Our field group studies robotic handling in orchards and vegetable plots, and has to move one machine between laboratory, van and rows.
We need a tracked dual-arm mobile manipulator, 10 a year.

1. The arms work at the same time, one ahead and one behind. Each must move its elbow out of the foliage while its tool stays still.
2. Each arm carries 3 kg and reaches at least 750 mm from shoulder centre to tool face. Our tools fit ISO 9409-1-50-4-M6.
3. Each arm has a parallel hand that opens at least 70 mm, grips with 60 N, and keeps its grip if power fails.
4. An operator can lead each arm by hand, but only while holding a switch. The arms must feel contact.
5. Without power the arms stay up, and a trapped person can be freed.
6. Mean ground pressure is at most 20 kPa, with 80 mm clear under the hull. It drives at 1.2 m/s on the level and climbs 1 in 5 on uneven soil.
7. It passes a 900 mm doorway. The chassis is at most 1,150 mm long, and the arms stand no higher than 450 mm above ground.
8. It weighs at most 190 kg, and is lifted complete by hand at four points.
9. It runs 2 hours at a mean 600 W from a 48 V battery that can be changed in the field.
10. It can be stopped from behind and from above.
11. It works outdoors in dry weather. Branches must not catch cables along the arms.

The maker has a general machine, sheet-metal, welding, printing and paint shop, an electronics bench, and outside foundries, forges, moulders, gear cutters, grinders and heat treaters.

The designer's answer:

**What the brief asks of the structure**

I add the pieces up to about 218 kg. With 3 kg in each hand that is 224 × 9.81 = 2,197 N on the ground. The four lifting points take 218 × 9.81 / 4 = 535 N each. The hardest joint is a shoulder with its arm level and stretched.

**Arms and vehicle**

1. **Arms back to back.** Two arms side by side at the front would fit the doorway, but the vehicle would have to turn round to work behind. I put the vertical first axes on the centre line, 666 mm apart. The arm controller, 355 mm deep, fits between the bases with about 10 mm at each end.

2. **Tracks, not wheels.** At 20 kPa the load needs 0.11 m². Four 150 mm tyres would each need a contact patch 183 mm long, too much for a wheel that fits under a low deck. Two tracks 150 mm wide with 540 mm on the ground give 2,197 / 0.162 = 13.6 kPa.

3. **Five sprung road wheels a side.** Each trails on an 88 mm arm with a coil-over damper, and moves about 18 mm up and 6 mm down. Wheels are acetal on sealed 6004 bearings. A screw pushes the idler aft to tension the belt.

4. **Track drive.** A sprocket turn moves the belt 9 × 60 = 540 mm. At 1,000°/s that is 1.5 m/s. Two 30 N m gear motors pull 2 × 2π × 30 / 0.54 = 698 N; a 1 in 5 slope takes 431 N, which leaves 267 N for rolling.

5. **A welded box between the tracks.** The sides are 5 mm S355. Battery and inverter lie on its floor, which keeps the deck at 400 mm. The 15 mm plywood deck takes the controller's tapping screws, but it would crush under the arms' bolts. A 12 mm 6061 lid below it takes their tilting moment, and steel sleeves carry the screws through the wood.

6. **Fender ribs.** The lifting handles sit on the fenders, so four 8 mm steel ribs reach over the tracks. Deck and track leave room for a neck only 23 mm deep. At the more heavily loaded front ribs, 550 N × 174 mm / 699 mm³ = 137 MPa. I estimate 185 MPa in the rounded corners. S235 yields at 235, and people never lift evenly, so 235 / 185 = 1.27 would be too thin: the ribs are S355, for 355 / 185 = 1.9.

**Joints that hold, feel and let go**

7. **Seven axes.** With six, the tool's position fixes the elbow. The stretched links give 327 + 393 + 138 = 858 mm from shoulder centre to tool face, so at 750 mm the elbow is still bent and free to swing.

8. **Strain wave gears.** A two-stage planetary with 5 arc minutes of play would let the tool move 1.2 mm at full reach. The strain wave set has next to none, and leaves a hollow centre for cables.

| | J1 to J4 | J5 to J7 |
|---|---|---|
| Motor × ratio × 0.7 | 1.25 × 100 × 0.7 = 87.5 N m | 0.25 × 100 × 0.7 = 17.5 N m |
| Rated | 87 N m | 12 N m |
| Needed | J2: about 78 N m, an estimate | J6: 3 × 9.81 × 0.228 = 6.7 N m for the load, plus the hand |
| Output bearing | crossed roller 50 × 80 × 13 | crossed roller 30 × 55 × 10 |

9. **One cartridge pattern for all 14 joints.** Bearings seated directly in the links would make every casting a precision assembly. Instead, motor, gear, brake, sensor and board are built and tested on the bench. Five or six radial screws hold each ring in its link, and a pin lets it go home one way only.

10. **Brake.** A spring-set bolt drops between the three spokes of a star on the motor shaft. The star slips under a spring, so that a stop at speed doesn't break the gear. In the large joints 2 × 760 N × 10.3 mm × 0.1 = 1.6 N m, or about 157 N m at the joint, twice J2's 78. At a friction of 0.15 it is 235 N m; catalogues allow such a gear 369 N m for a moment. A joint can sag up to 1.2° before the bolt catches: 18 mm at full reach. A key pushes the bolts in by hand; at J6 a snap cover comes off first.

11. **Contact sensing.** A spoked 7075 ring with strain gauges joins each cartridge to the next link. Its groove is also the hard stop, 4° past each end of travel. A three-position switch in the wrist's grip permits hand guiding.

12. **Cables inside.** A 4 mm harness runs from board to board through 10.5 mm tubes. Along the arm, only a short lead from wrist to hand lies outside. Its bare loop would catch branches, so a printed cover on link 7 encloses it from plug to hand.

**Hands**

13. One motor turns a pinion between two racks, so both fingers move equally. At 5 mm pitch radius, 0.7 N m gives 140 N, or 70 N a finger. Each finger travels 40 mm on a profile rail with two carriages. A brake on the motor keeps the grip.

**Power and stopping**

14. The 48 V, 30 Ah battery holds 1,440 Wh. Tracks run from it directly. The arms are fed through a 1.5 kW inverter and two 48 V supplies, which hold their voltage steady as the battery runs down, at some loss. Stop buttons on the tail and on the controller open a safety relay. Drives brake at once; half a second later power drops and the brakes fall in.

**Making ten a year**

- Arm links: sand-cast A356, 14 a robot from five patterns. 140 castings a year don't carry die-casting tools. Most walls are 4 to 6 mm, with 1.5° of draft; seats are bored. The wrist's barrel has a heavier, even wall, 6 to 8 mm after machining, so that it freezes evenly toward its risers.
- Most cartridge pieces: turned, then drilled in jigs. In the motor can and the bearing shield, the seats that must run true to each other are cut in one chucking.
- Hull, fenders, controller case: laser-cut and bent sheet, with sawn bars.
- Covers, grips and hand shells: sintered PA12, which needs no tools and allows snaps.
- Wheels and drums: turned acetal.
- Bought: motors, gear sets, bearings, brake solenoids, belts, dampers, battery, drivers, switches.

**Assembly and service**

1. Weld and paint the hull; fit track motors and sprockets.
2. Fit swing arms, wheels and idlers. Lay each belt on slack, fit its top roller, then tension it.
3. Lower in drivers, fans and wall units. Slide the battery, then the inverter, in through the tail; they come out there in reverse order.
4. Fit panels and fenders. Bolt the bases to lid and deck, and screw these down.
5. Fit the controller. Build each arm outward from its base, plugging in the harness before a cartridge is seated wherever no cover opens onto its board.
6. Close the covers. Fit each hand as a unit with four radial screws, plug in its lead and screw on the lead's cover; test the stops, calibrate.

**Check against the brief**

| Need | Verdict |
|---|---|
| 10 a year | met by the processes chosen; not costed |
| Both ends at once, free elbow | met: each arm has its own supply, computer and seventh axis |
| Reach 750 mm | met, 858 mm |
| 3 kg | to be tested; J2 is estimated at 78 of 87 N m |
| Tool face | met, ISO 9409-1-50-4-M6 |
| Hand 70 mm, 60 N, held without power | opening and force met, 80 mm and 70 N, less about 2 × 175 N × 0.01 = 4 N of rail friction; the brake's hold to be tested |
| Hand guiding, contact | provided; sensitivity to be tested |
| Arms stay up, can be freed | staying up met, after up to 1.2° of sag a joint; freeing from the arms provided, but a released shoulder drops, so someone must hold the arm. On each driver board a relay that closes without power shorts the motor's windings, so that the arm sinks slowly. It closes half a second late, once the bolts have stopped the joints; any sooner, the short would add to the star's 157 to 235 N m on the gear. The delay, and how slowly the arm sinks, are to be tested; the boards are drawn bare, without this relay. A finger caught in the hand can't be freed yet: the brake on the hand's motor needs a release |
| 20 kPa, 80 mm clear | pressure met, 13.6 kPa; clearance met as it stands, 90 mm, but only about 72 mm with the springs fully in. If the buyer wants 80 mm then too, which is still to be asked, the wheels' upward travel must shrink from 18 to 10 mm |
| 1.2 m/s, 1 in 5 | speed met, 1.5 m/s; slope to be tested on soil |
| Doorway, length, deck | met: 778 mm over the handles, 1,044 mm with the idlers fully back, 400 mm |
| 190 kg | missed, about 218 kg; 28 kg must come off. The hull's 5 mm plates weigh about 34 kg and the solid wheels 20 kg, too little to give it all, so fenders, panels and controller case must give some too; how much each can has to be worked out |
| Lifted complete by hand | missed as long as the weight is; until then, take off the arms first. The handles hold: a 100 mm hand would put about 240 MPa into a 3 mm strap of S235, which yields at 235, so the straps are 4 mm S355. Even with all the load on the middle, 535 N × 148 mm / 8 / 53.3 mm³ = 186 MPa, for 355 / 186 = 1.9. The 2 mm fender sheet round their screws has still to be worked out. 54 kg a handle is too much for one person, so two poles come with the robot, 6061-T6 tubes of 50 × 3 mm, 3.4 m long, and four webbing loops that hang the handles from them. The poles reach past both ends of the robot, with room for two people at each pole end. The hands are on average 1,110 mm from the loops: 535 N × 1,110 mm / 4,910 mm³ = 121 MPa, against a yield of 240. Each person lifts 218 / 8 = 27 kg and 1 kg of the poles; at 190 kg it is 190 / 8 = 24 kg and the same share of the poles |
| 2 h at 600 W, battery changed in the field | run time met on rated capacity, 2.4 h; the change is possible but slow, since tail panel and inverter come out first; unless the buyer agrees to that, the inverter must move out of the battery's way |
| Two stops | met, one on the tail panel, one on top of the controller |
| Dry weather, no caught cables | dry weather to be tested, for the wheel bearings' sake; cables met: the hand's short lead lies under its cover. The loose cables on the deck can still catch; the brief asks only about those along the arms, so clips that hold them down are enough, placed in the first build once the cables are laid |

The links meet at open 1 mm gaps, so rain is excluded. The wheel bearings rely on a press fit in acetal, which I estimate holds to 66 °C before creep; that needs a test in the sun with aged wheels, and flanged steel seats screwed to the wheels if a bearing loosens, since a sleeve only pressed in would loosen too.

The model that follows still lacks the saving of 28 kg, the boards' relays, the release in the hand and the deck's clips. The lifting poles and their loops are loose gear, and aren't drawn in it. The weight, the fender sheet, the hand's release and the test of the slow sinking hold up the robot's own release, since people lift it and reach under its arms; the clips can follow during the first build.

design.py (build123d, millimetres) builds the pieces and their assembly, and ends with product, the parts list, where each made piece names the folder of its shop programs. Part 1 of 6:

FILE: design.py
"""Tracked dual-arm mobile manipulator: two seven-axis arms with parallel hands, back to back on a sprung rubber-track chassis."""

import math
from bisect import bisect
from collections import defaultdict
from functools import cache
from itertools import accumulate
from types import SimpleNamespace

from build123d import *


# ---------------------------------------------------------------- sizes: arms

SHOULDER_H, UPPER_ARM, FOREARM, FLANGE_H = 333, 316, 384, 107
ELBOW_OFFSET, WRIST_OFFSET = 82.5, 88
ARM_Y = 333  # the J1 axes, fore and aft of the deck's middle
AXES = [(0, SHOULDER_H, 0), (0, 0, -90), (0, UPPER_ARM, 90), (ELBOW_OFFSET, 0, 90), (-ELBOW_OFFSET, FOREARM, -90), (0, 0, 90), (WRIST_OFFSET, 0, 90)]  # offset, length, twist
LIMITS = [(-166, 166), (-101, 101), (-166, 166), (-176, -4), (-166, 166), (-1, 215), (-166, 166)]
POSES = {"rear": (6.5, -64, -4, -133, -3, 70, 50.5), "front": (-4, -45, 3, -133.5, 4, 86, 44)}
FINGER_TRAVEL, OPENINGS = 40, {"rear": 20, "front": 32}

LINK_R, WRIST_R, WALL, DRAFT = 55, 44, 4, 1.5
SEAM = 0.5  # half the gap between two links
SHOULDER_SEAM, ELBOW_SEAM, FOREARM_SEAM, WRIST_SEAM, FLANGE_SEAM = 193, 123, 261, 12, 52  # from the points where axes cross
SLEEVE, STEP = 4, 1  # metal round and behind a joint's seat, and the seat's shoulder
CRANK = 52.7  # the elbow's neck leaves its column at this angle
SKIN_SECTIONS, SKIN_POINTS, OVAL_POINTS, BLEND_FADE = 40, 32, 40, 45

# column, barrel: seam centre, direction, length, radius, edge radius, flare, cone (from, end radius).
# necks: two ends, two radii, extra width. sections: where the loft's sections cross the inner and the outer contour (y, s, y, s).
LINKS = {
    "shoulder": dict(
        column=((0, 0, -SHOULDER_SEAM), (0, 0, 1), 114, LINK_R, 48),
        barrel=((0, 0, 0), (0, -1, 0), 125, LINK_R, 36),
        necks=[((0, -18, -122), (0, -80, -14), 35, 40, 10)], blend=28,
        sections=[(55, SEAM - SHOULDER_SEAM, -55, SEAM - SHOULDER_SEAM), (55, -160, -55, -160), (54, -112, -57, -138), (30, -84, -66, -112), (3, -74, -88, -76),
                  (-4, -68, -118, -35), (-6, -63, -128, 12), (-5, -59, -106, 53), (-3, -56, -55, 55), (-SEAM, -55, -SEAM, 55)]),
    "elbow": dict(
        column=((0, 0, -ELBOW_SEAM), (0, 0, 1), 87, LINK_R, 47),
        barrel=((ELBOW_OFFSET, 0, 0), (0, 1, 0), 120, LINK_R, 30, -0.02, (77, 23)),
        necks=[((6, 20, -72), (58, 59, -20), 33, 35)], blend=24, crank=(-100, 75, CRANK),
        sections=[(-55, SEAM - ELBOW_SEAM, 55, SEAM - ELBOW_SEAM), (-55, -100, 55, -102), (-50, -68, 57, -86), (-28, -44, 62, -64), (-5, -30, 72, -40),
                  (2, -25, 98, -5), (3, -23, 115, 45), (3, -21, 88, 88), (2, -20, 48, 91), (SEAM, -19, SEAM, 91)]),
    "forearm": dict(
        column=((0, 0, -FOREARM_SEAM), (0, 0, 1), 100, LINK_R, 52),
        barrel=((0, WRIST_SEAM, 0), (0, 1, 0), 112, WRIST_R, 20, 0.05, (76, 24)),
        necks=[((0, 8, -205), (0, 62, -135), 42, 26, 6), ((0, 72, -138), (0, 76, -20), 25, 27, 6)], blend=24,
        sections=[(-55, SEAM - FOREARM_SEAM, 55, SEAM - FOREARM_SEAM), (-55, -232, 55, -232), (-46, -182, 58, -212), (-5, -155, 72, -182), (35, -120, 94, -142),
                  (50, -90, 98, -95), (48, -58, 104, -52), (42, -50, 122, -5), (36, -48, 98, 43), (28, -46, 55, 45), (WRIST_SEAM + SEAM, -45, WRIST_SEAM + SEAM, 45)]),
}

# Bodies in rows: z, x from, x to, half width, fullness at each end, x of the widest place.
BASE_H = SHOULDER_H - SHOULDER_SEAM
BASE_ROWS = [(0, -146, 71, 82, 2.6, 2, -20), (30, -145, 70, 80, 2.6, 2, -19), (60, -134, 67, 74, 2.6, 2, -15), (86, -96, 62, 64, 2.4, 2, -6),
             (100, -64, 57.5, 58, 2, 2, 0), (108, -53, 53, 53, 2, 2, 0)]
BASE_ROOM = [(-1, -140, 65, 76, 2.6, 2, -20), (28, -139, 64, 74, 2.6, 2, -19), (56, -129, 62, 69, 2.6, 2, -15), (81, -93, 57, 59, 2.4, 2, -6),
             (98, -51, 51, 51, 2, 2, 0), (108, -50, 50, 50, 2, 2, 0)]
BASE_BOLTS, BASE_BOSS = [(38, 42), (38, -42), (-106, 52), (-106, -52)], (13, 30)  # M8; radius and height of the bosses
BASE_PAD = (-62, 80, 48, 15)  # x, y and z of the socket pads on both flanks, radius
LIGHT_X, LIGHT_W, LIGHT_Z, LIGHT_T, LIGHT_LEAD = 15, 7, (14, 74), 1.5, (73, 30, 70, 6.1)  # the status lights on both flanks; y, z, direction and length of their leads' holes
BAND_Z, BAND_H, BAND_T = 108, 29, 4
KEY_X, KEY_R, KEY_WAIST, KEY_BLADE, CLIP_W, CLIP_T, CLIP_MOUTH = -67, 4, 3.5, 46, 18, 1.5, 6  # the brake key in its clip
KEY_HOLE = 8.5
BASE_VENT = (48, 86, 6)  # the small holes under the band: angle, height, diameter
BASE_DOT = (-88, 17, 5)  # the small hole behind each socket: x, z, diameter

COLUMN_TOP = 40  # of the wrist casting, under the pilot head
COLUMN = [(41.5, SEAM - FLANGE_SEAM), (41.5, -30), (41, -22), (44, -6), (44, 20), (42, COLUMN_TOP)]
COLUMN_ROOM, BRIDGE = 37.5, (64, -10, 24.5)  # the bridge between barrel and column: height, from, to
PILOT_H, PILOT_R, PILOT_TILT, KEYPAD_R = 22, 37, 14, 34
LID_R, LID_AT, WRIST_LID_R, WRIST_LID_AT = 32.5, 36.5, 24, 28  # lids in the caps, above the cap's seam
NOSE_PORT = (60, 7)  # place and size of the port in an elbow cap's nose
CAP_SCREWS, CAP_SCREW_AT, CAP_EAR = (80, 180, 280), (53.9, -9), (2.5, 4)  # angles, radius and level of the screws under an elbow cap; thickness of its ears, and their length past the screw
TRIM_R, TRIM_T, TRIM_Z, TRIM_ARC = WRIST_R + 0.05, 0.5, (-11, -1.5), 250  # the bright strip round the wrist's barrel
INLAY_R, INLAY_W, INLAY_L, INLAY_T = 26, 20, 140, 2.2
SNAP_T, SNAP_W, SNAP_ROOT, SNAP_BARB, SNAP_PLAY, COVER_FLOOR = 1.2, 12, 6, 0.6, 0.25, 2
HATCH_LIP, REBATE = 2.5, (1, 4)  # the lip of a hatch, and depth and width of the rebate cut behind it
COVER_KEY, LID_TAB = (5, 3), 4  # the notch in a hatch's lip that keeps a round cover from turning; the tab that clocks the brake release lid

CUP_R, CUP_END, CUP_ROOM, CUP_SEAMS, CUP_GROOVE = 40, 97, (33, 92), (60, 90), (1, 0.4)  # link 7; height, width and depth of the seams round it
FLANGE_D, FLANGE_BORE, FLANGE_PCD, FLANGE_PIN = 63, 31.5, 50, 6  # ISO 9409-1-50-4-M6
GRIP_REACH, GRIP_Z, GRIP_LEAD_Z, WRIST_SOCKET = 101, 82, 76, (180, 84)  # the guiding grip; angle and height of the hand's socket
LEAD_COVER = [(-33, 74.5), (-33, 110), (-89.2, 110), (-96.5, 114.2), (-99.5, 129), (-100.9, 138), (-119.5, 138), (-119.5, 74.5)]  # x and z of its side, which follows the hand's shell at a small gap
LEAD_COVER_W, LEAD_COVER_T, LEAD_COVER_EAR, LEAD_COVER_SCREWS = 19, 2, (3, 32, 6), (156, 204)  # width, wall; its ears on link 7: thickness under the screws, half angle, half height; the screws' angles
GRIP_KEY, GRIP_KEY_H, ENABLE_BODY, ENABLE_STROKE = (28, 18, 6), 5.5, 7, 3  # the keys in its flanks; the enabling switch under one of them


def joint_sizes(rings, works):
    """A joint cartridge: its sizes, and the levels of its faces along the axis. The seam is at 0, the output above it."""
    j = SimpleNamespace(**rings, **works)
    j.rim = j.depth - j.ring
    j.screws_at = j.depth - j.ring / 2
    j.nose = j.rim - 0.5 - j.plate_t
    j.under = j.nose - j.bearing[2]
    j.cup = j.under - 3
    j.spline = j.cup - j.cup_l
    j.shield = j.spline - j.spline_w
    j.back = j.shield - j.shield_t - 2
    j.stack_top = j.back + 0.5 - j.coil
    j.stack_end = j.stack_top - j.stack
    j.floor = j.stack_end - j.coil - 1
    j.star = j.floor - CAN_FLOOR - STAR_AT
    j.tail = j.star - CLUTCH_L
    j.tip = j.tail - ENCODER_T + 0.1
    j.board = j.tail - ENCODER_T - ENCODER_GAP
    j.disc = j.board - BOARD_T - ENCODER_GAP
    j.tube_end = j.disc - ENCODER_SEAT
    j.release = j.floor - CAN_FLOOR - STEM_L - BOLT_STROKE
    return j


# Joint cartridges. Rings sit in the links; works are bearing, strain wave gear and motor.
CAN_FLOOR, CAN_FLANGE = 3.5, 3
TUBE_D, TUBE_BORE, SHAFT_BORE, SHAFT_END, TAIL_PITCH = 12, 10.5, 12.5, 16, 0.5  # the harness's plug, 10 across its corners, passes the tube
ROTOR_BEARING, TUBE_BUSH, V_RING = (17, 26, 5), (13, 6), (18, 4.5)  # 6803; outside and length of the bush, and of the seal V-12A
STAR_R, STAR_HUB, STAR_T, STAR_AT = 18.5, 13, 2, 3
CLUTCH_D, CLUTCH_GAP, CLUTCH_FLANGE, THRUST_WASHER = 18, 1.4, (36, 1.5), (22, 1.2)  # the star's seat, and the fitted height of its spring
PRESSURE_D, PRESSURE_T, CLUTCH_SLOT = 24, 0.8, (3, 3.3)  # the washer between spring and star; width and depth of the slots for its tabs
CLUTCH_L = STAR_T + PRESSURE_T + CLUTCH_GAP + CLUTCH_FLANGE[1]
BRAKE_ANGLE, BRAKE_R, BRAKE_SCREWS, BRAKE_FOOT, SOLENOID = 180, 25, (-26, 26), 4.5, (11.6, 12, 17.5)
BOLT_W, BOLT_BITE, BOLT_STROKE, STEM_R, STEM_L = 5, 2.5, 2.5, 2, 19
ENCODER_D, ENCODER_T, ENCODER_GAP, READ_R = 30, 1.4, 1.4, 11.2  # the readers are 0.9 high, and lie between a ring's two tracks
ENCODER_HUB, ENCODER_SEAT, ENCODER_SLIDE, ENCODER_SCREW, ENCODER_PILOT = 20, 4.7, 0.5, 3.1, 15
CARRIER_H = STAR_AT + CLUTCH_L + ENCODER_T + ENCODER_GAP
CAN_BOSS, CARRIER_R, CARRIER_FLOOR, CARRIER_GAP, POST_D = 31, 26, 2, 37, 6.6  # the gap: degrees to each side of the solenoid
BOARD_R, BOARD_T, BOARD_HOLE, BOARD_NOTCH, POST_R, POST_ANGLES = 33, 1.6, 13, (18.4, 13.6, 1), 22.5, (25, 133, 227)  # notch: from the axis, width, corner
PEG_D, PEG_H, PEG_SEAT, PEG_LEAD, PEGGED = 2, 1.2, 4, 11, POST_ANGLES[::2]  # two posts have a peg for the board, so many degrees beside their screw
PEG_ANGLES = [a + PEG_LEAD for a in PEGGED]
PLUG_IN, PLUG_OUT, PLUG_H, PLUG_L = (25.5, 0), (-9, -24.5), 5, 11  # both face +x; height of the harness, and where it leaves the plug
PLUG_PEGS = [(x + 3.7, y + side * 1.25, 1.7) for x, y in (PLUG_IN, PLUG_OUT) for side in (1, -1)]  # holes in the board: x, y, diameter
MOTOR_PLUG, BRAKE_PLUG, GAUGE_PLUG, KEYPAD_PLUG, LIGHT_PLUG, HAND_PLUG = (1.5, 26), (-24.5, -16.5), (-25.5, -10.5), (-14, 24.5), (-26, 10.5), (9, -17)
HARNESS_D, HARNESS_TURN = 4, (22.7, 13)  # x and height of its turn to the axis
CLAMP_R, CLAMP_ANGLE, CLAMP_H, CLAMP_RISE, CLAMP, CLAMP_SCREW = 28.5, 48, 6.1, 13, (7.5, 4), 66  # the post that grips it in that turn; its section, and the angle of its screw
ENABLE_D, ENABLE_LANE, ENABLE_H = 2, 3.6, 11  # the enabling line, how far beside the harness it runs, and how high over a board
LEAD_ANGLE, LEAD_HOLE, LEAD_Z = 240, 5, 3  # where the motor's leads leave the can, above its floor
SPLINE_SCREWS, SHIELD_RIM, DOWEL_SLOT = 12, 2, 0.6
STOP_PAST, STOP_PROUD, STOP_GROOVE = 4, 2.5, 2.3  # hard stops, so many degrees past each end of a joint's range; the lug's height, and the groove's depth
PLATE_SCREWS = [side * a for a in (20, 55, 100, 150) for side in (1, -1)]  # closer beside the lug, so that the plate fits one way only
CLOCK_PIN, CLOCK_ANGLE, CLOCK_PROUD, CLOCK_WAY = (3, 6), 80, 1.1, (5, 1.7)  # the pin in each ring; the cutter of its keyway in the link, and the keyway's depth
RATIO, SLIP, TIGHT, PIN_TIGHT, CAM_TIGHT, NIP, FLOAT = 100, 0.04, 0.011, 0.01, 0.05, 0.3, 0.35
WIDE_RINGS = dict(seat=100, depth=28, ring=12, screw=5)
NARROW_RINGS = dict(seat=74, depth=20, ring=10, screw=3)
LARGE_WORKS = dict(works="Large", bearing=(50, 80, 13), body=97, plate_t=3.5, plate_pcd=87, gear_screw=4, spline_screw=20, web=6, spoke=12, rim_r=41,
                   pitch_d=63.5, spline_d=85, spline_w=10, spline_pcd=75, cup_l=22, cup_room=67, boss=(40, 5), pilot=20, cup_screws=(8, 30, 5, 40), clamp_t=7,
                   dowel=(4, 28), dowel_pcd=33, stop_lug=7, stop_r=45, shield_t=4, can_pcd=91, stator=70, stack=18, coil=5, air_gap=51, rotor_bore=40)
SMALL_WORKS = dict(works="Small", bearing=(30, 55, 10), body=71, plate_t=3, plate_pcd=63, gear_screw=3, spline_screw=16, web=5, spoke=8, rim_r=30,
                   pitch_d=43.2, spline_d=60, spline_w=6.5, spline_pcd=54, cup_l=17.5, cup_room=46, boss=(27, 4), pilot=15, cup_screws=(6, 21, 3, 30), clamp_t=5,
                   dowel=(3, 24), dowel_pcd=21, stop_lug=5, stop_r=33, shield_t=3.5, can_pcd=65.5, stator=50, stack=8, coil=4, air_gap=35, rotor_bore=26)
# A torque sensor's stop groove spans the limits of its own joint; stop_middle: the angle of the groove's middle on the sensor
LARGE = joint_sizes(dict(WIDE_RINGS, name="Large", sensor="Large", limits=LIMITS[0], stop_middle=30), LARGE_WORKS)  # J1, J3
SHOULDER = joint_sizes(dict(WIDE_RINGS, name="Large", sensor="Shoulder", limits=LIMITS[1], stop_middle=0), LARGE_WORKS)  # J2
ELBOW = joint_sizes(dict(WIDE_RINGS, name="Large", sensor="Elbow", limits=LIMITS[3], stop_middle=150 - 2 * CRANK), LARGE_WORKS)  # J4
MIDDLE = joint_sizes(dict(WIDE_RINGS, name="Middle", sensor="Middle", limits=LIMITS[4], stop_middle=30), SMALL_WORKS)  # J5
WRIST = joint_sizes(dict(NARROW_RINGS, name="Small", sensor="Wrist", limits=LIMITS[5], stop_middle=43), SMALL_WORKS)  # J6
SMALL = joint_sizes(dict(NARROW_RINGS, name="Small", sensor="Small", limits=LIMITS[6], stop_middle=45), SMALL_WORKS)  # J7


def port(at, toward_neck, inward, joint, radius, first=0, housing=True, turn=None):
    """The end of a link that takes a cartridge's housing or, turned by turn, its torque sensor; first = 1 leaves out the screw that the neck covers."""
    keyways = [-CLOCK_ANGLE] * housing + ([] if turn is None else [CLOCK_ANGLE + turn])
    return SimpleNamespace(plane=Plane(at, toward_neck, inward), joint=joint, radius=radius, angles=range(60 * first, 360, 60), turn=turn, keyways=keyways)


NECK_WAY = (-math.sin(math.radians(CRANK)), 0, -math.cos(math.radians(CRANK)))
PORTS = {
    "base": [port((0, 0, BASE_H), (-1, math.sqrt(3), 0), (0, 0, -1), LARGE, LINK_R)],
    "shoulder": [port((0, 0, -SHOULDER_SEAM), (0, -1, 0), (0, 0, 1), LARGE, LINK_R, turn=180), port((0, 0, 0), (0, 0, -1), (0, -1, 0), LARGE, LINK_R, 1, turn=180)],
    "elbow": [port((0, 0, -ELBOW_SEAM), (1, math.sqrt(3), 0), (0, 0, 1), MIDDLE, LINK_R, turn=0), port((ELBOW_OFFSET, 0, 0), NECK_WAY, (0, 1, 0), LARGE, LINK_R - 0.4, 1, turn=120)],
    "forearm": [port((0, 0, -FOREARM_SEAM), (0, 1, 0), (0, 0, 1), MIDDLE, LINK_R, housing=False, turn=180), port((0, WRIST_SEAM, 0), (0, 0, -1), (0, 1, 0), SMALL, WRIST_R, 1)],
    "wrist": [port((0, 0, -WRIST_SEAM), (1, 0, 0), (0, 0, 1), SMALL, WRIST_R, 1, housing=False, turn=120),
              port((WRIST_OFFSET, -FLANGE_SEAM, 0), (-1, 0, 0), (0, 1, 0), SMALL, COLUMN[0][0], 1)],
    "flange": [port((0, 0, FLANGE_SEAM), (0, 1, 0), (0, 0, 1), SMALL, CUP_R, housing=False, turn=0)],
}
# Holes for the brake key: the port of the joint, the way from the brake's stem to the hole, how far off its mouth is, and its depth.
# Along the axis the key pushes the stem in; from the side it is slid over the stem and levered.
KEY_WAYS = {"base": [(0, (-1, 0, 0), 49, 16)], "shoulder": [(0, (1, 3, 0), 50, 28), (1, (0, 0, 1), 26, 12)], "elbow": [(0, (0, 0, 1), 12, 15)], "wrist": [(1, (-1, 0, 0), 19, 10)]}
# Machined faces that covers snap onto, with the radius of the opening in each
HATCHES = {
    "elbow": [(Plane((ELBOW_OFFSET, 66, 0), NECK_WAY, (0, 1, 0)), 47)],
    "forearm": [(Plane((0, 74, 0), (0, 0, -1), (0, 1, 0)), 38), (Plane((0, 74, -68), (0, 0, -1), (0, 1, 0)), 17), (Plane((0, 74, -125), (0, 0, -1), (0, 1, 0)), 17)],
    "wrist": [(Plane((0, 0, 26), (1, 0, 0), (0, 0, 1)), 36), (Plane((WRIST_OFFSET, COLUMN_TOP, 0), (-1, 0, 0), (0, 1, 0)), 34)],
}
KEYED_HATCHES = ("elbow", "wrist")  # the forearm's cover has two spigots
# The wrist's barrel has one even wall: its hatch is bored on as far as the sleeve of J6
BARREL_BORE_L = HATCHES["wrist"][0][0].origin.Z + WRIST_SEAM - SMALL.depth - SLEEVE

# Hand: x along the fingers' travel, z away from the flange. All under the shells
HAND_ROWS = [(4, -88, 88, 15, 5, 5, 0), (8, -95, 95, 20, 5, 5, 0), (22, -98, 98, 24, 6, 6, 0), (42, -101, 101, 27, 8, 8, 0), (62, -102, 102, 25, 9, 9, 0), (66, -100, 100, 22, 9, 9, 0)]
HAND_PANEL = (150, 14, 21, 0.8)  # the sunken panel in each flank: length, height, its middle, depth
HAND_WALL, HAND_SPLIT, ADAPTER_T = 2, 38, 11
COUPLING_D, COUPLING_T, COUPLING_W, SPIGOT_D, SPIGOT_L, HAND_BORE = 56, 8, 37, 36, 8.5, 20  # the hand's foot, and its spigot in the adapter
COUPLING_SCREWS, COUPLING_SCREW_Z, COUPLING_PIN = (65, 115, 245, 295), 5.7, (23, 30)  # angles and height of the radial screws; radius and angle of the pin
LEG_Z = ADAPTER_T + COUPLING_T
FRAME_L, FRAME_W, FRAME_Z, FRAME_T, LEG_X, LEG, SHELL_SCREW_X = 172, 36, 38, 4, 22, (10, 16), 80
HAND_MOTOR_D, HAND_MOTOR_L, HAND_MOTOR_SCREWS, HAND_SHAFT_R, SHAFT_FLAT = 28, 25, 18, 2, 1.5
HAND_BRAKE = (18, 13)  # on the motor's tail: it keeps the grip when the power is cut
HAND_DOTS, HAND_DOT = (34, -10), (33, 3)  # the small holes in each flank: x; z and diameter
RAIL_Y, RAIL_L, RAIL_FROM, RAIL_HOLES, CARRIAGE_H, CARRIAGE_X, CARRIAGE_HOLES = 13, 100, -32, range(-27, 64, 15), 8, (-13, 11), (8, 12)  # MGN7C, two for the grip's moment
MODULE, PINION_TEETH, RACK_T, RACK_FROM, RACK_TO, RACK_BACK = 0.5, 20, 6, -45, 24, 22
FINGER_W, FINGER_HOLES, FINGER_FOOT, PAD = 16, (2, 20), 4, (2, 16, 18)
FINGER = [(4, 0), (22, 0), (22, 18), (10, 40), (7, 57), (2, 57), (2, 38), (11, 19), (4, 9)]  # from the grip face and the rack
SHORT_FINGER, SHORT_PAD = [(4, 0), (22, 0), (22, 12), (9, 16), (8, 30), (2, 30), (2, 14), (4, 9)], (2, 16, 14)

# ---------------------------------------------------------------- sizes: chassis

HULL_X, SIDE_T, BELLY_T, LID_T, PANEL_T = 178, 5, 5, 12, 2
HULL_TOP, HULL_LOW = 373, 90
TAIL = [(-498, 122), (-498, 250), (-351.5, HULL_TOP)]
NOSE = [(356.5, HULL_TOP), (490, 300), (490, 190)]
KEEL = [(-440, HULL_LOW), (400, HULL_LOW)]
BAY_X, FLOOR_Z = HULL_X - SIDE_T, HULL_LOW + BELLY_T
DECK_W, DECK_L, DECK_T, LID_L, CABLE_HOLE, DECK_SLEEVE = 400, 820, 15, 790, 30, 16
DECK_Z = HULL_TOP + LID_T + DECK_T
TOP_RAIL, PANEL_BAR, PANEL_SCREWS = (20, 12, 696), (25, 8), (-165, -52, 52, 165)
DECK_SCREW_X, DECK_SCREW_Y = BAY_X - TOP_RAIL[0] / 2, (-335, -205, 205, 335)  # beside the arms' bases
TAIL_BARS, NOSE_BARS = [(0, 21), (1, 17), (1, 140)], [(1, 85), (0, 128), (0, 55)]  # leg of the panel, and how far along it; on the tail's slope they are pairs of tabs
# On the tail's slope: x, distance up the slope, hole
PANEL_DEVICES = {"Charging socket": [(-96, 118, 20)], "Capped socket": [(5, 44, 20)], "Small socket": [(42, 139, 12)], "Aerial": [(81, 128, 12)], "Power lamp": [(-21, 86, 22)],
                 "Key switch": [(75, 88, 22)], "Panel stop switch": [(29, 89, 22)]}
DISPLAY = (1, 130, 45, 26)
HULL_FAN, HULL_FAN_AT, INLET, INLET_AT = (80, 25, 71.5), (-225, 215), (90, 56, 10), (255, 325)  # size, depth, screws; the filter pad; all behind the skirts

TRACK_X, TRACK_W, BELT_T, LUG_H, SIPES = 280, 150, 12, 10, (4, 10)
TRACK_LINKS, CORD = 39, 9  # 60 mm pitch at the cords, which lie so far from the inner face
WHEEL_R, IDLER_R, SPROCKET_R, WHEEL_W, GROOVE = 55, 80, 77, 112, (48, 18)
ROAD_Y, ROAD_Z = [-275 + 135 * k for k in range(5)], WHEEL_R + BELT_T + LUG_H
IDLER_AT, ROLLER_AT, SPROCKET_AT, GUIDE_AT = (-413, 162), (-325, 271), (419, 245), (383, 113)
WHEEL_BEARING, WHEEL_BORE, WHEEL_TIGHT, WHEEL_PLAY = (20, 42, 12), 25, 0.22, 0.6  # 6004; press fit and end play allow for the acetal's growth in the sun
WHEEL_X = TRACK_X - WHEEL_W / 2
PIVOT, SWING, ARM_X, ARM_T = (70, 53), (-5, 14), 205, 10  # the pivot from its wheel; droop and bump from where the robot's weight holds the arm
PIVOT_D, BUSH_D, BUSH_L, BUSH_T, BOSS_D, BOSS_L, END_PLAY = 20, 23, 11.5, 1.5, 30, 30.5, 0.2
STUB_D, PILOT_D, ROOT_D, ROOT_T = 25, 16, 44, 5  # a wide root spreads an axle's moment into the hull's side
ROOT_WASHER, NUT_PLATE, NUT_LEDGE = (10.5, 28, 4), (28, 10), (56, 8, 10)  # DIN 6340; side and thickness of a stub axle's nut; the ledge that the idler's slides on
DAMPER_TOP, DAMPER_X, EYE_W, SPRING_SEAT, SPRING_L, SPRING_D, SPRING_WIRE = (-25, 138), 192, 12, 24, 90, 25, 4
DAMPER_L = math.hypot(*DAMPER_TOP)
SPRING_FREE, SPRING_COILS, BUFFER_L, DAMPER_MOUTH, DAMPER_STROKE = 98, 13, 10, 51, (-7.5, 20)  # 22 N/mm: 194 N at each wheel as it stands
TENSION_TRAVEL, TENSION_BLOCK, TENSION_GAP, JACK_L = 20, 20, 56, 60
SPROCKET_TEETH, SPROCKET_T, TOOTH_H, DRIVE_D, HUB_D, HUB_FROM, HUB_TO, KEY = 9, 12, 11, 25, 50, 262, 334, (8, 7, 56)
DRUM_WEB, DRUM_RIM, DRUM_PCD, HUB_COLLAR, WELD_ROOM = 30, 14, 92, (56, 3), (66, 5)  # the drums beside the sprocket
GEARBOX, GEARBOX_NOSE, GEARBOX_SCREWS, KEYWAY, TRACK_MOTOR_L = (90, 80), 60, 70, 3.3, 185

FENDER = [(384, 160), (384, 360), (346, 392), (210, 392)]  # x, z of its outside
FENDER_T, FENDER_Y, FENDER_TOP, FENDER_SIDE = 2, 11, 314, 361  # its middle, and half its length on top and at the skirt
SKIRT_REAR, SKIRT_FRONT = [(-343, 255), (-320, 215), (-215, 160)], [(252, 160)]
SKIRT_SLOTS = [((-14, 272), (14, 320)), ((30, 254), (76, 320)), ((78, 232), (138, 320))]
SKIRT_HOLES = [(-303, 250), (-62, 262)]
WINDOW = [(128, 190), (204, 310), (280, 306), (250, 226), (205, 188)]
GRILLE_X, GRILLE_Y, GRILLE, GRILLE_H = 283, 185, (94, 114), 9
HANDLE_Y, HANDLE_L, HANDLE_SPAN, HANDLE_H, HANDLE_W, HANDLE_T, HANDLE_SCREWS = (-169, 209), 194, 148, 24, 20, 4, 178  # the grab handles on the bevels
RIB_Y, RIB_T, RIB_SCREWS, SKIRT_SCREW_Z, GUARD_T = 305, 8, (230, 325), 312, 1.5
RIB_GAP, RIB_HAUNCH = 2, 16  # from a rib's neck up to the deck, and the radius under the neck

CASE_W, CASE_L, CASE_H, CASE_T, FACE_W, FACE_T = 456, 349, 89, 1.5, 483, 3  # 19-inch rack, two units
FOOT_H, FOOT_AT, CASE_SCREW_Y, CASE_SCREW_Z = 21, (180, 152), 130, 14
CASE_Z = DECK_Z + FOOT_H
FACE_SOCKETS = [(168, 27, 20), (186, 62, 12), (156, 62, 12), (-206, 30, 20)]  # front arm, stop box, the rear arm's enabling line, rear arm
BACK_SOCKETS = [(180, 20), (-180, 20)]  # network, the front arm's enabling line
CASE_FAN, FAN_X, VENT_W, VENT_PITCH, INTAKE = (80, 15, 71.5), 115, 6, 8.5, (37, 20, -160)  # size, depth, screws; number, length and y of the slots in the floor
STOP_BOX_AT, STOP_BOX, ADAPTER_AT, ADAPTER, PLUG_AT = (149, 102), (74, 50, 16), (140, -112), (52, 112, 20), (-92, 152)
STOP_BOX_TURN, STOP_BOX_SCREWS = 10, [(-26, -26), (26, 26)]  # screwed on from inside the hood

# Bought electrics: body (x, y, z), spacing of the screws in its flange, screw size
UNITS = {"Battery": ((220, 330, 180), (180, 348), 5), "Inverter": ((270, 150, 80), (290, 100), 4), "Track driver": ((90, 140, 42), (0, 158), 4),
         "Chassis controller": ((112, 70, 32), (130, 0), 4), "Power box": ((112, 70, 55), (130, 0), 4), "Safety relay": ((112, 45, 55), (130, 0), 4),
         "Network switch": ((112, 70, 26), (130, 0), 4), "Arm supply": ((165, 120, 50), (183, 0), 4), "Arm computer": ((165, 130, 44), (183, 0), 4),
         "Brake chopper": ((94, 36, 40), (110, 0), 4)}
UNIT_FLANGE = 3
BATTERY_Y, SILL = -35, 63  # inverter and battery go in and out through the tail, lifted so far over its lowest bar
ON_FLOOR = [("Track driver", 95, 270), ("Track driver", -95, 270), ("Battery", 0, BATTERY_Y), ("Inverter", 0, -320)]
WALL_Y, WALL_Z = (-145, 125), 315
ON_WALLS = [("Power box", 1, WALL_Y[0]), ("Chassis controller", 1, WALL_Y[1]), ("Safety relay", -1, WALL_Y[0]), ("Network switch", -1, WALL_Y[1])]
IN_CASE = [("Arm supply", 115, 85), ("Arm supply", -115, 85), ("Arm computer", 115, -45), ("Arm computer", -115, -45), ("Brake chopper", 66, -130), ("Brake chopper", -66, -130)]
EARTH_IN_HULL, EARTH_IN_CASE, STUD_FLANGE = (-150, -225), (0, 158), 1.2
TOOTHED_WASHER = (5.3, 10, 0.6)  # DIN 6797

RING_TERMINAL_HOLE = 5.3  # hole in the ring
RING_TERMINAL_B = 9.5  # ring's outer diameter
RING_TERMINAL_T = 0.8  # ring thickness
RING_TERMINAL_F = 7.3  # from the stud's axis to the sleeve
RING_TERMINAL_H = 10.5  # sleeve length
RING_TERMINAL_BARREL = 4.0  # barrel's outer diameter; its bore is BARREL - 2 T
RING_TERMINAL_BARRELL = 4.8  # barrel length
RING_TERMINAL_SLEEVE = 4.9  # sleeve diameter before crimping

PITCH = {2: 0.4, 3: 0.5, 4: 0.7, 5: 0.8, 6: 1, 8: 1.25, 10: 1.5}
CLEAR = {2: 2.4, 3: 3.4, 4: 4.5, 5: 5.5, 6: 6.6, 8: 9, 10: 11}
SINK = 2.24  # ISO 10642 head, in diameters
UP, DOWN = (0, 0, 1), (0, 0, -1)
ON_XY = (Align.CENTER, Align.CENTER, Align.MIN)


# ---------------------------------------------------------------- features that many pieces share

def polar(radius, angle, z=0):
    return Vector(radius * math.cos(math.radians(angle)), radius * math.sin(math.radians(angle)), z)


def circle_of(pcd, count, z=0, first=0):
    return [polar(pcd / 2, first + 360 * k / count, z) for k in range(count)]


def grid(dx, dy, x=0, y=0):
    """The corners of a rectangle, or the two ends of a line if one side is 0."""
    return sorted({(x + i * dx / 2, y + k * dy / 2) for i in (-1, 1) for k in (-1, 1)})


def chamfered(points):
    """A closed outline; a third number on a corner is its chamfer."""
    out = []
    for before, corner, after in zip(points[-1:] + points, points, points[1:] + points[:1]):
        for other in (before, after) if len(corner) > 2 else ():
            t = corner[2] / math.dist(corner[:2], other[:2])
            out.append((corner[0] + (other[0] - corner[0]) * t, corner[1] + (other[1] - corner[1]) * t))
        out += [corner] * (len(corner) == 2)
    return out


def half_section(points):
    """The sketch of a turned piece, from (radius, z) corners."""
    return Face(Wire.make_polygon([(r, 0, z) for r, z in chamfered(points)]))


def band(inner, outer, z0, z1):
    return half_section([(inner, z0), (outer, z0), (outer, z1), (inner, z1)])


def rod(radius, z0, z1, plane=Plane.XY):
    return Solid.make_cylinder(radius, z1 - z0, plane.offset(z0))


def block(x0, x1, y0, y1, z0, z1):
    return Solid.make_box(x1 - x0, y1 - y0, z1 - z0, Plane((x0, y0, z0)))


def above(plane, level=0):
    return plane * block(-400, 400, -400, 400, level, level + 200)


def plain(at, along, d, depth, **more):
    return dict(at=tuple(at), along=tuple(along), d=d, depth=depth, **more)


def sunk(at, along, m, depth, proud=0):
    """A countersunk clearance hole; the head's top lies at the point, and the cone is cut from proud above it."""
    return plain(Vector(at) - Vector(along) * proud, along, CLEAR[m], depth + proud, countersink=SINK * m + 2 * proud)


def tapped(at, along, m, depth, pitch=None):
    pitch = pitch or PITCH[m]
    return plain(at, along, round(m - pitch, 1), depth + 2 * pitch, tap=m, tap_depth=depth, pitch=pitch)


def drill(holes):
    """Cuts the holes into the piece that is being built: threads at their major diameter, blind ends with the drill's point."""
    tools = []
    for h in holes:
        r = h.get("ream", h["d"]) / 2
        mouth = [(r, 0)]
        if "tap" in h:
            mouth = [(h["tap"] / 2, 0), (h["tap"] / 2, h["tap_depth"]), (r, h["tap_depth"])]
        if "countersink" in h:
            mouth[:1] = [(h["countersink"] / 2, 0), (mouth[0][0], h["countersink"] / 2 - mouth[0][0])]
        tool = Solid.revolve(half_section([(0, 0), *mouth, (r, h["depth"]), (0, h["depth"] + 0.6 * r)]), 360, Axis.Z)
        tools.append(Plane(h["at"], z_dir=h["along"]) * Rot(0, 0, 40) * tool)
    add(tools, mode=Mode.SUBTRACT)


class Folds:
    """A sheet's section by its sharp corners; the metal lies to the left. Gives the bends and lengths of its blank, whose X runs along the section."""

    K = 0.38

    def __init__(self, corners, thickness):
        self.corners, self.t, self.bends, self.starts = corners, thickness, [], [0]
        self.legs = [math.dist(a, b) for a, b in zip(corners, corners[1:])]
        self.ways = [math.atan2(b[1] - a[1], b[0] - a[0]) for a, b in zip(corners, corners[1:])]
        for leg, a, b in zip(self.legs, self.ways, self.ways[1:]):
            turn = (b - a + math.pi) % math.tau - math.pi
            setback, allowance = thickness * (2 if turn > 0 else 1) * math.tan(abs(turn) / 2), abs(turn) * thickness * (1 + self.K)
            begin = self.starts[-1] + leg - setback
            self.bends.append((begin, begin + allowance, math.degrees(turn)))
            self.starts.append(begin + allowance - setback)
        self.length = self.starts[-1] + self.legs[-1]

    def on(self, leg=0, along=0, across=(0, 1, 0)):
        """The place on a leg's underside, with the section's first coordinate along across and its second upward."""
        a, z, c, s = Vector(across), Vector(UP), math.cos(self.ways[leg]), math.sin(self.ways[leg])
        return Plane(a * (self.corners[leg][0] + along * c) + z * (self.corners[leg][1] + along * s), a * c + z * s, z * c - a * s).location

    def folded(self, blank):
        """The legs and bends of the blank, at an inside radius of one thickness."""
        between = lambda a, b: (blank & Face(Wire.make_polygon([(a, -999), (b, -999), (b, 999), (a, 999)]))).faces()
        place, start, solids = Location(), -1, []
        for begin, end, angle in [*self.bends, (self.length + 1, 0, 0)]:
            solids += [place * Solid.extrude(face, (0, 0, self.t)) for face in between(start, begin)]
            if angle:
                centre = Vector(begin, 0, 2 * self.t if angle > 0 else -self.t)
                for box in (face.bounding_box() for face in between(begin, end)):
                    edge = Face(Wire.make_polygon([(begin, box.min.Y, 0), (begin, box.max.Y, 0), (begin, box.max.Y, self.t), (begin, box.min.Y, self.t)]))
                    solids.append(place * Solid.revolve(edge, abs(angle), Axis(centre, (0, -angle, 0))))
                place, start = place * Pos(centre) * Rot(0, -angle, 0) * Pos(-centre) * Pos(begin - end, 0, 0), end
        return solids


# ---------------------------------------------------------------- sculpted skins

def drum(start, way, length, radius, edge, flare=0, cone=None):
    """Distance from the skin of a round body that runs from start along way, and ends after length in a cone and an edge radius."""
    def distance(p):
        d = [a - b for a, b in zip(p, start)]
        along = sum(a * b for a, b in zip(d, way))
        out = math.sqrt(max(sum(a * a for a in d) - along ** 2, 0))
        u, v = out - radius - flare * along + edge, along - length + edge
        rounded = math.hypot(max(u, 0), max(v, 0)) + min(max(u, v), 0) - edge
        if not cone:
            return rounded
        wide = radius + flare * cone[0]
        run, fall = length - cone[0], wide - cone[1]
        return -blended(-rounded, -((out - wide) * run + (along - cone[0]) * fall) / math.hypot(run, fall), 10)
    return distance


def neck(start, end, first, last, flat=0):
    """The same for a neck with ball ends that tapers from radius first to last; flat widens it along X."""
    way = [b - a for a, b in zip(start, end)]
    def distance(p):
        t = min(max(sum((a - b) * w for a, b, w in zip(p, start, way)) / sum(w * w for w in way), 0), 1)
        x, y, z = (a - b - t * w for a, b, w in zip(p, start, way))
        r = first + (last - first) * t
        level, slope = math.hypot(x / (r + flat), y / r, z / r), math.hypot(x / (r + flat) ** 2, y / r ** 2, z / r ** 2)
        return level * (level - 1) / slope if slope else -r
    return distance


def blended(a, b, radius):
    return min(a, b) - max(radius - abs(a - b), 0) ** 3 / (6 * radius ** 2) if radius > 0 else min(a, b)


def link_form(link):
    """Column, necks and barrel of a link, run into each other by blends that die out toward the two seams."""
    column, barrel, necks = drum(*link["column"]), drum(*link["barrel"]), [neck(*n) for n in link["necks"]]

    def from_seam(p, start, way, _, radius, *__):
        along = sum((a - b) * w for a, b, w in zip(p, start, way))
        return math.hypot(along, max(math.sqrt(max(math.dist(p, start) ** 2 - along ** 2, 0)) - radius, 0))

    def distance(p):
        t, d = min(from_seam(p, *link["column"]) / BLEND_FADE, from_seam(p, *link["barrel"]) / BLEND_FADE, 1), column(p)
        for body in (*necks, barrel):
            d = blended(d, body(p), link["blend"] * t * t * (3 - 2 * t))
        return d
    return distance


def cranked(x, y, s, link):
    """A point of a link's straight layout, bent aside to reach a barrel that is offset from the column."""
    if "crank" not in link:
        return x, y, s
    start, radius, angle = link["crank"]
    turn = min(max((s - start) / radius, 0), math.radians(angle))
    run = s - start - turn * radius
    return radius - (radius - x) * math.cos(turn) + run * math.sin(turn), y, start + (radius - x) * math.sin(turn) + run * math.cos(turn)


def even(rows, count):
    """So many rows at even steps along the given ones, with their corners rounded."""
    for _ in range(3):
        rows = [rows[0], *([u + (v - u) * t for u, v in zip(a, b)] for a, b in zip(rows, rows[1:]) for t in (0.25, 0.75)), rows[-1]]
    run = [0, *accumulate(math.dist(a, b) for a, b in zip(rows, rows[1:]))]
    spots = [(min(bisect(run, s := run[-1] * k / (count - 1)), len(rows) - 1), s) for k in range(count)]
    return [[u + (v - u) * (s - run[i - 1]) / (run[i] - run[i - 1]) for u, v in zip(rows[i - 1], rows[i])] for i, s in spots]


def reach(outside, step=3.0):
    """How far along a ray the skin lies."""
    t = 0
    while t < 2 * LINK_R and not outside(t + step):
        t += step
    for _ in range(16):
        step /= 2
        t += 0 if outside(t + step) else step
    return t


def hoop(points):
    """A closed section through the points, in four quarters; both halves lean in from the parting by the draft."""
    p, n = [Vector(q) for q in points], len(points) // 4
    def way(k, leaving):
        along = ((p[(k + 1) % len(p)] - p[k - 1]) * 8 - (p[(k + 2) % len(p)] - p[k - 2])) / 12
        inward = (p[k - 2 * n] - p[k % len(p)]).normalized() * (k % (2 * n) == 0)
        return along + inward * leaving * along.length * math.tan(math.radians(DRAFT))
    return Wire([Edge.make_spline((p + p[:1])[k:k + n + 1], [way(k, 1), way(k + n, -1)], parameters=list(range(n + 1)), scale=False) for k in range(0, len(p), n)])


@cache
def skin(name, wall=0):
    """A link's outer body, or with wall the room in it: one loft from the column's seam round to the barrel's."""
    link, hoops = LINKS[name], []
    form = link_form(link)
    for y0, s0, y1, s1 in even(link["sections"], SKIN_SECTIONS):
        points = []
        for k in range(SKIN_POINTS):
            a = 2 * math.pi * k / SKIN_POINTS
            u, v, w = Vector(LINK_R * math.sin(a), (y0 - y1) / 2 * math.cos(a), (s0 - s1) / 2 * math.cos(a)).normalized()
            ray = lambda t: cranked(u * t, (y0 + y1) / 2 + v * t, (s0 + s1) / 2 + w * t, link)
            points.append(ray(reach(lambda t: form(ray(t)) > -wall)))
        hoops.append(hoop(points))
    return Solid.make_loft(hoops)


def oval(z, x0, x1, half, n0, n1, mid):
    """A level section from x0 to x1, 2 x half wide at mid. n0, n1 at its two ends: 2 is an ellipse, 6 nearly square."""
    points = []
    for k in range(OVAL_POINTS):
        c, s = -math.cos(2 * math.pi * k / OVAL_POINTS), -math.sin(2 * math.pi * k / OVAL_POINTS)
        power = n1 if c > 0 else n0
        r = (abs(c) ** power + abs(s) ** power) ** (-1 / power)
        points.append((mid + (x1 - mid if c > 0 else mid - x0) * r * c, half * r * s, z))
    return hoop(points)


def stacked(rows, count=16):
    """A smooth body along Z through rows (z, x0, x1, half width, fullness toward x0, fullness toward x1, widest x)."""
    return Solid.make_loft([oval(*row) for row in even(rows, count)])


# ---------------------------------------------------------------- links and their covers

def cap_screws():
    """The screws that sit in an elbow link's wall, and stand with their ends in the ears of its cap."""
    return [Plane(HATCHES["elbow"][0][0].location * Rot(0, 0, a) * Pos(CAP_SCREW_AT[0], 0, CAP_SCREW_AT[1]) * Rot(0, 90, 0)) for a in CAP_SCREWS]


def link_holes(name):
    """The radial screws that hold the cartridges' rings, and those of the elbow's cap."""
    rings = [sunk(p.plane.from_local_coords(polar(p.radius - 0.3, a, p.joint.screws_at)), p.plane.origin - p.plane.from_local_coords(polar(1, a)),
                  p.joint.screw, p.radius - p.joint.seat / 2 + 1, proud=2) for p in PORTS[name] for a in p.angles]
    return rings + [dict(tapped(head.offset(1).origin, -head.z_dir, 3, WALL + 3), countersink=6) for head in cap_screws() if name == "elbow"]


def key_holes(name):
    holes = []
    for end, way, far, deep in KEY_WAYS.get(name, []):
        p, way = PORTS[name][end], Vector(way).normalized()
        stem = polar(BRAKE_R, BRAKE_ANGLE, KEY_R - p.joint.release)
        inner, mouth = (p.plane.from_local_coords(stem + way * t) for t in (0, far))
        holes.append(plain(mouth, (inner - mouth).normalized(), KEY_HOLE, deep))
    return holes


def sleeves(name):
    return [rod(p.joint.seat / 2 + SLEEVE, -1, p.joint.depth + SLEEVE, p.plane) for p in PORTS[name]]


def keyways(p):
    """Where the keyways in a port's seat end; only with its pin in one does a ring go home."""
    return [p.plane.from_local_coords(polar(p.joint.seat / 2 + CLOCK_WAY[1] - CLOCK_WAY[0] / 2, a, p.joint.screws_at + 2)) for a in p.keyways]


def cut_keyways(name):
    add([rod(CLOCK_WAY[0] / 2, -p.joint.screws_at - 2, 0, Plane(end, z_dir=p.plane.z_dir)) for p in PORTS[name] for end in keyways(p)], mode=Mode.SUBTRACT)


def cover_key(plane, radius):
    return plane.shift_origin(plane.from_local_coords((radius + 1, 0)))


def machine_link(name):
    """Seats with their lead-in, shoulder and keyways, the openings under the covers, and the screw holes."""
    for p in PORTS[name]:
        r, deep = p.joint.seat / 2, p.joint.depth
        seat = [(0, SEAM - 0.2), (r + 0.7, SEAM - 0.2), (r, SEAM + 0.5), (r, deep), (r - STEP, deep), (r - STEP, deep + SLEEVE + 0.5), (0, deep + SLEEVE + 0.5)]
        revolve(p.plane * Rot(0, 0, 30) * half_section(seat), Axis(p.plane.origin, p.plane.z_dir), mode=Mode.SUBTRACT)
    for plane, radius in HATCHES.get(name, []):
        add([rod(radius, -WALL - 0.5, 1, plane), rod(radius + REBATE[0], -HATCH_LIP - REBATE[1], -HATCH_LIP, plane)], mode=Mode.SUBTRACT)
        if name in KEYED_HATCHES:
            add(rod(COVER_KEY[0] / 2, -COVER_KEY[1], 1, cover_key(plane, radius)), mode=Mode.SUBTRACT)
    cut_keyways(name)
    drill(link_holes(name) + key_holes(name))


@cache
def link_body(name):
    return skin(name) - above(HATCHES[name][0][0]) if name in HATCHES else skin(name)


@cache
def link_room(name):
    return skin(name, WALL).cut(*sleeves(name), *[above(plane, -WALL) for plane, _ in HATCHES.get(name, [])[:1]])


def cast_link(name):
    with BuildPart() as link:
        add(link_body(name))
        add(link_room(name), mode=Mode.SUBTRACT)
        machine_link(name)
    return link.part

def make_shoulder_link():
    """Links 1 and 2."""
    return cast_link("shoulder")


def make_elbow_link():
    """Links 3 and 4."""
    return cast_link("elbow")


def make_forearm():
    return cast_link("forearm")


COLUMN_PLANE = Plane((WRIST_OFFSET, 0, 0), (1, 0, 0), (0, 1, 0))


@cache
def wrist_body():
    slope, top, low = math.tan(math.radians(DRAFT)), HATCHES["wrist"][0][0].origin.Z, SEAM - WRIST_SEAM
    flank = [(BRIDGE[0] / 2 - abs(z) * slope, z) for z in (BRIDGE[1], 0, BRIDGE[2])]
    with BuildPart(mode=Mode.PRIVATE) as body:
        revolve(half_section([(0, low), (WRIST_R + low * slope, low), (WRIST_R, -1), (WRIST_R - top * slope, top), (0, top)]))
        revolve(COLUMN_PLANE * half_section([(0, COLUMN[0][1]), *COLUMN, (0, COLUMN_TOP)]), Axis(COLUMN_PLANE.origin, COLUMN_PLANE.z_dir))
        with BuildSketch(Plane.YZ) as bridge:
            Polygon(*flank, *[(-y, z) for y, z in flank[::-1]], align=None)
            fillet([v for v in bridge.vertices() if abs(v.Y) > 1], 9)
        extrude(amount=WRIST_OFFSET)
    return body.part


@cache
def wrist_room():
    with BuildPart(mode=Mode.PRIVATE) as room:
        add(rod(COLUMN_ROOM, -FLANGE_SEAM + SMALL.depth, COLUMN_TOP - WALL, COLUMN_PLANE))
        with BuildSketch(Plane.YZ):
            with Locations((0, (BRIDGE[1] + BRIDGE[2]) / 2)):
                RectangleRounded(BRIDGE[0] - 2 * WALL - 2, BRIDGE[2] - BRIDGE[1] - 2 * WALL, 5)
        extrude(amount=WRIST_OFFSET)
        add(sleeves("wrist"), mode=Mode.SUBTRACT)
    return room.part


def make_wrist():
    hatch, radius = HATCHES["wrist"][0]
    with BuildPart() as wrist:
        add(wrist_body())
        add(wrist_room(), mode=Mode.SUBTRACT)
        add(rod(radius, -BARREL_BORE_L, 0, hatch), mode=Mode.SUBTRACT)
        machine_link("wrist")
    return wrist.part


def base_pads():
    x, y, z, _ = BASE_PAD
    return [Plane((x, side * y, z), (1, 0, 0), (0, side, 0)) for side in (1, -1)]


def light_ways():
    y, z, angle, _ = LIGHT_LEAD
    return [Plane((LIGHT_X, side * y, z), UP, polar(1, side * angle, 0.12)) for side in (1, -1)]


@cache
def base_body():
    return stacked(BASE_ROWS, 20).fuse(rod(LINK_R, BAND_Z - 12, BASE_H - SEAM), *[Solid.make_cone(BASE_PAD[3] + 3, BASE_PAD[3], 16, pad.offset(-16)) for pad in base_pads()])


@cache
def base_room():
    return stacked(BASE_ROOM, 20).cut(*[rod(BASE_BOSS[0], -2, BASE_BOSS[1], Plane((x, y, 0))) for x, y in BASE_BOLTS])


def base_holes():
    return [*[tapped((x, y, 0), UP, 8, 20.5) for x, y in BASE_BOLTS], *[tapped(pad.origin, -pad.z_dir, 20, 18, pitch=1) for pad in base_pads()],
            *[plain(way.offset(3).origin, -way.z_dir, LEAD_HOLE, 12) for way in light_ways()],
            *[plain(polar(LINK_R + 10, side * BASE_VENT[0], BASE_VENT[1]), polar(-1, side * BASE_VENT[0]), BASE_VENT[2], 12) for side in (1, -1)],
            *[plain((BASE_DOT[0], side * BASE_PAD[1], BASE_DOT[1]), (0, -side, 0), BASE_DOT[2], 8) for side in (1, -1)]]


def make_arm_base():
    with BuildPart() as base:
        add(base_body())
        add(base_room(), mode=Mode.SUBTRACT)
        machine_link("base")
        drill(base_holes())
    return base.part


def status_light(side):
    grown = lambda by: stacked([(z, x0 - by, x1 + by, half + by, *rest) for z, x0, x1, half, *rest in BASE_ROWS], 20)
    with BuildPart() as strip:
        with BuildSketch(Plane.XZ):
            with Locations((LIGHT_X, sum(LIGHT_Z) / 2)):
                SlotOverall(LIGHT_Z[1] - LIGHT_Z[0], LIGHT_W, 90)
        extrude(amount=-side * BASE_ROWS[0][3])
        add(grown(LIGHT_T), mode=Mode.INTERSECT)
        add(grown(0.05), mode=Mode.SUBTRACT)
    return strip.part


def snap_on(plane, radius, angles=(60, 180, 300), gap=0):
    """Opens a cover's floor over a hatch, and adds a springy spigot with barbs. Their 45 degree backs draw on the hatch's lip, and let go when the cover is prised.

    gap: degrees left open for the harness.
    """
    r, tip, axis = radius - SNAP_PLAY, -HATCH_LIP - 0.05 - SNAP_BARB, Axis(plane.origin, plane.z_dir)
    add(rod(r + 1, -1, COVER_FLOOR + 0.5, plane), mode=Mode.SUBTRACT)
    spigot = [(r + 1, 0), (r + 2.2, 0), (r + 2.2, SNAP_ROOT + 1.5, 1), (r - SNAP_T, SNAP_ROOT + 1.5), (r - SNAP_T, tip - 3.2), (r, tip - 3.2, 0.4), (r, SNAP_ROOT), (r + 1, SNAP_ROOT)]
    revolve(plane * Rot(0, 0, gap / 2) * half_section(spigot), axis, 360 - gap)
    rise, span = SNAP_BARB + SNAP_PLAY + 0.2, math.degrees(SNAP_W / radius)
    barb = half_section([(r - 0.2, tip + rise), (radius + SNAP_BARB, tip), (radius + SNAP_BARB, tip - 0.4), (r - 0.2, tip - 2.8)])
    for angle in angles:
        revolve(plane * Rot(0, 0, angle - span / 2) * barb, axis, span)


def key_on(plane, radius):
    """The peg beside a cover's spigot, which stands in the notch of the hatch."""
    add(rod(COVER_KEY[0] / 2 - SNAP_PLAY, -HATCH_LIP, COVER_FLOOR - 0.2, cover_key(plane, radius)))


def make_elbow_cap():
    plane, radius = HATCHES["elbow"][0]
    with BuildPart() as cap:
        add(skin("elbow") & plane * block(-99, 99, -99, 99, 0, LID_AT))
        add(skin("elbow", WALL) & above(plane, COVER_FLOOR), mode=Mode.SUBTRACT)
        add(rod(LID_R, LID_AT - 8, LID_AT + 1, plane), mode=Mode.SUBTRACT)
        revolve(plane * band(LID_R - 3, LID_R + 3, LID_AT - 4.5, LID_AT - 2.5), Axis(plane.origin, plane.z_dir))  # ledge for the lid
        add(rod(NOSE_PORT[1] / 2, COVER_FLOOR + 1, LID_AT, plane.shift_origin(plane.from_local_coords((NOSE_PORT[0], 0)))), mode=Mode.SUBTRACT)
        add(plane * block(LID_R - 4, LID_R - 0.3, -LID_TAB / 2 - SNAP_PLAY, LID_TAB / 2 + SNAP_PLAY, LID_AT - 5, LID_AT), mode=Mode.SUBTRACT)
        snap_on(plane, radius, (30, 125, 235, 330))
        key_on(plane, radius)
        r, span = radius - SNAP_PLAY, math.degrees(SNAP_W / radius)
        for angle, head in zip(CAP_SCREWS, cap_screws()):
            revolve(plane * Rot(0, 0, angle - span / 2) * band(r - CAP_EAR[0], r, CAP_SCREW_AT[1] - CAP_EAR[1], 0), Axis(plane.origin, plane.z_dir), span)
            add(rod(CLEAR[3] / 2, -12, 0, head), mode=Mode.SUBTRACT)
    return cap.part


def lid(radius):
    """The domed lid in a cap."""
    r = radius - 0.2
    with BuildPart() as dome:
        with BuildSketch(Plane.XZ):
            with BuildLine():
                Polyline((0, 7), (0, 5), (r / 2, 4.7), (r - 3, 2.5), (r - 3, 0), (r, 0), (r, 3.5))
                TangentArc((0, 7), (r, 3.5), tangent=(1, 0))
            make_face()
        revolve()
    return dome.part


def make_elbow_lid():
    return lid(LID_R)


def make_brake_release_lid():
    """The key goes in here, onto the stem of the elbow's brake."""
    with BuildPart() as dome:
        add([lid(LID_R), block(LID_R - 3, LID_R - 0.8, -LID_TAB / 2, LID_TAB / 2, -2, 1)])
        with Locations(polar(BRAKE_R - 1, BRAKE_ANGLE)):
            Hole(KEY_HOLE / 2)
    return dome.part


def make_wrist_lid():
    return lid(WRIST_LID_R)


def make_wrist_trim():
    with BuildPart() as trim:
        with BuildSketch(Plane.YZ):
            Rectangle(TRIM_Z[1] - TRIM_Z[0], TRIM_T, align=(Align.MIN, Align.MIN))
        revolve(axis=Axis((0, 0, TRIM_R + TRIM_T), (0, -1, 0)), revolution_arc=TRIM_ARC)
    return trim.part


def make_wrist_cap():
    r, top = WRIST_R - 0.7, WRIST_LID_AT
    with BuildPart() as cap:
        with BuildSketch(Plane.XZ) as wall:
            Polygon((0, 0), (r, 0), (r - 1, 11), (WRIST_LID_R + 2, top), (WRIST_LID_R, top), (WRIST_LID_R, top - 2.5), (WRIST_LID_R - 3, top - 2.5), (WRIST_LID_R - 3, top - 4.5),
                    (WRIST_LID_R + 2.5, top - 4.5), (r - 4, 10), (r - 3, COVER_FLOOR), (0, COVER_FLOOR), align=None)
            fillet([v for v in wall.vertices() if 9 < v.Y < 12], 14)
        revolve()
        snap_on(Plane.XY, HATCHES["wrist"][0][1])
        key_on(Plane.XY, HATCHES["wrist"][0][1])
    return cap.part


def keyhole(play):
    """The prism that parts the inlay from the forearm's cover."""
    with BuildPart(mode=Mode.PRIVATE) as prism:
        with BuildSketch(HATCHES["forearm"][0][0].offset(8)) as outline:
            Circle(INLAY_R + play)
            with Locations((INLAY_L / 2, 0)):
                SlotCenterToCenter(INLAY_L, INLAY_W + 2 * play)
            fillet([v for v in outline.vertices() if 0 < v.X < INLAY_R], 25 - play)
        extrude(amount=60)
    return prism.part


def make_forearm_cover():
    barrel, way, tail = HATCHES["forearm"]
    with BuildPart() as cover:
        add(skin("forearm") & above(barrel[0]))
        add(skin("forearm", WALL) & above(barrel[0], COVER_FLOOR), mode=Mode.SUBTRACT)
        add(keyhole(0.2) - skin("forearm", INLAY_T), mode=Mode.SUBTRACT)
        with BuildSketch(barrel[0]):  # the harness passes from the neck to the joint's board
            with Locations((-way[0].origin.Z / 2, 0)):
                SlotCenterToCenter(-way[0].origin.Z, 2 * way[1])
        extrude(amount=COVER_FLOOR + 0.5, mode=Mode.SUBTRACT)
        snap_on(*barrel, gap=60)
        snap_on(*tail, angles=(0, 180))
    return cover.part


def make_forearm_inlay():
    with BuildPart() as inlay:
        add(skin("forearm") & keyhole(0))
        add(skin("forearm", INLAY_T - 0.1), mode=Mode.SUBTRACT)
    return inlay.part


KEYPAD_PLANE = Plane((2, 0, PILOT_H)).rotated((0, -PILOT_TILT, 0))


def make_pilot_head():
    """The slanted top of the wrist, which carries the keypad."""
    r = COLUMN[-1][0]
    with BuildPart() as head:
        for inset, floor, mode in ((0, 0, Mode.ADD), (2.5, COVER_FLOOR, Mode.SUBTRACT)):
            for plane, radius in ((Plane.XY.offset(floor), r), (Plane((0.5, 0, PILOT_H / 2)).rotated((0, -PILOT_TILT / 2, 0)), r - 1.5), (KEYPAD_PLANE.offset(-1.4 * inset), PILOT_R)):
                with BuildSketch(plane):
                    Circle(radius - inset)
            loft(mode=mode)
        add([rod(KEYPAD_R + 0.2, -1.5, 1, KEYPAD_PLANE), rod(KEYPAD_R - 8, -5, 1, KEYPAD_PLANE)], mode=Mode.SUBTRACT)
        snap_on(Plane.XY, HATCHES["wrist"][1][1])
        key_on(Plane.XY, HATCHES["wrist"][1][1])
    return head.part


def make_keypad():
    with BuildPart() as pad:
        revolve(half_section([(0, 0), (KEYPAD_R, 0), (KEYPAD_R, 3.5, 1), (0, 3.5)]))
        with BuildSketch(Plane.XY.offset(3.5)):
            Circle(19)
            Circle(9, mode=Mode.SUBTRACT)
            Rectangle(1.5, 40, 45, mode=Mode.SUBTRACT)
            Rectangle(1.5, 40, -45, mode=Mode.SUBTRACT)
            Circle(7)
            with PolarLocations(26, 4):
                SlotOverall(16, 7, 90)
        extrude(amount=1)
    return pad.part
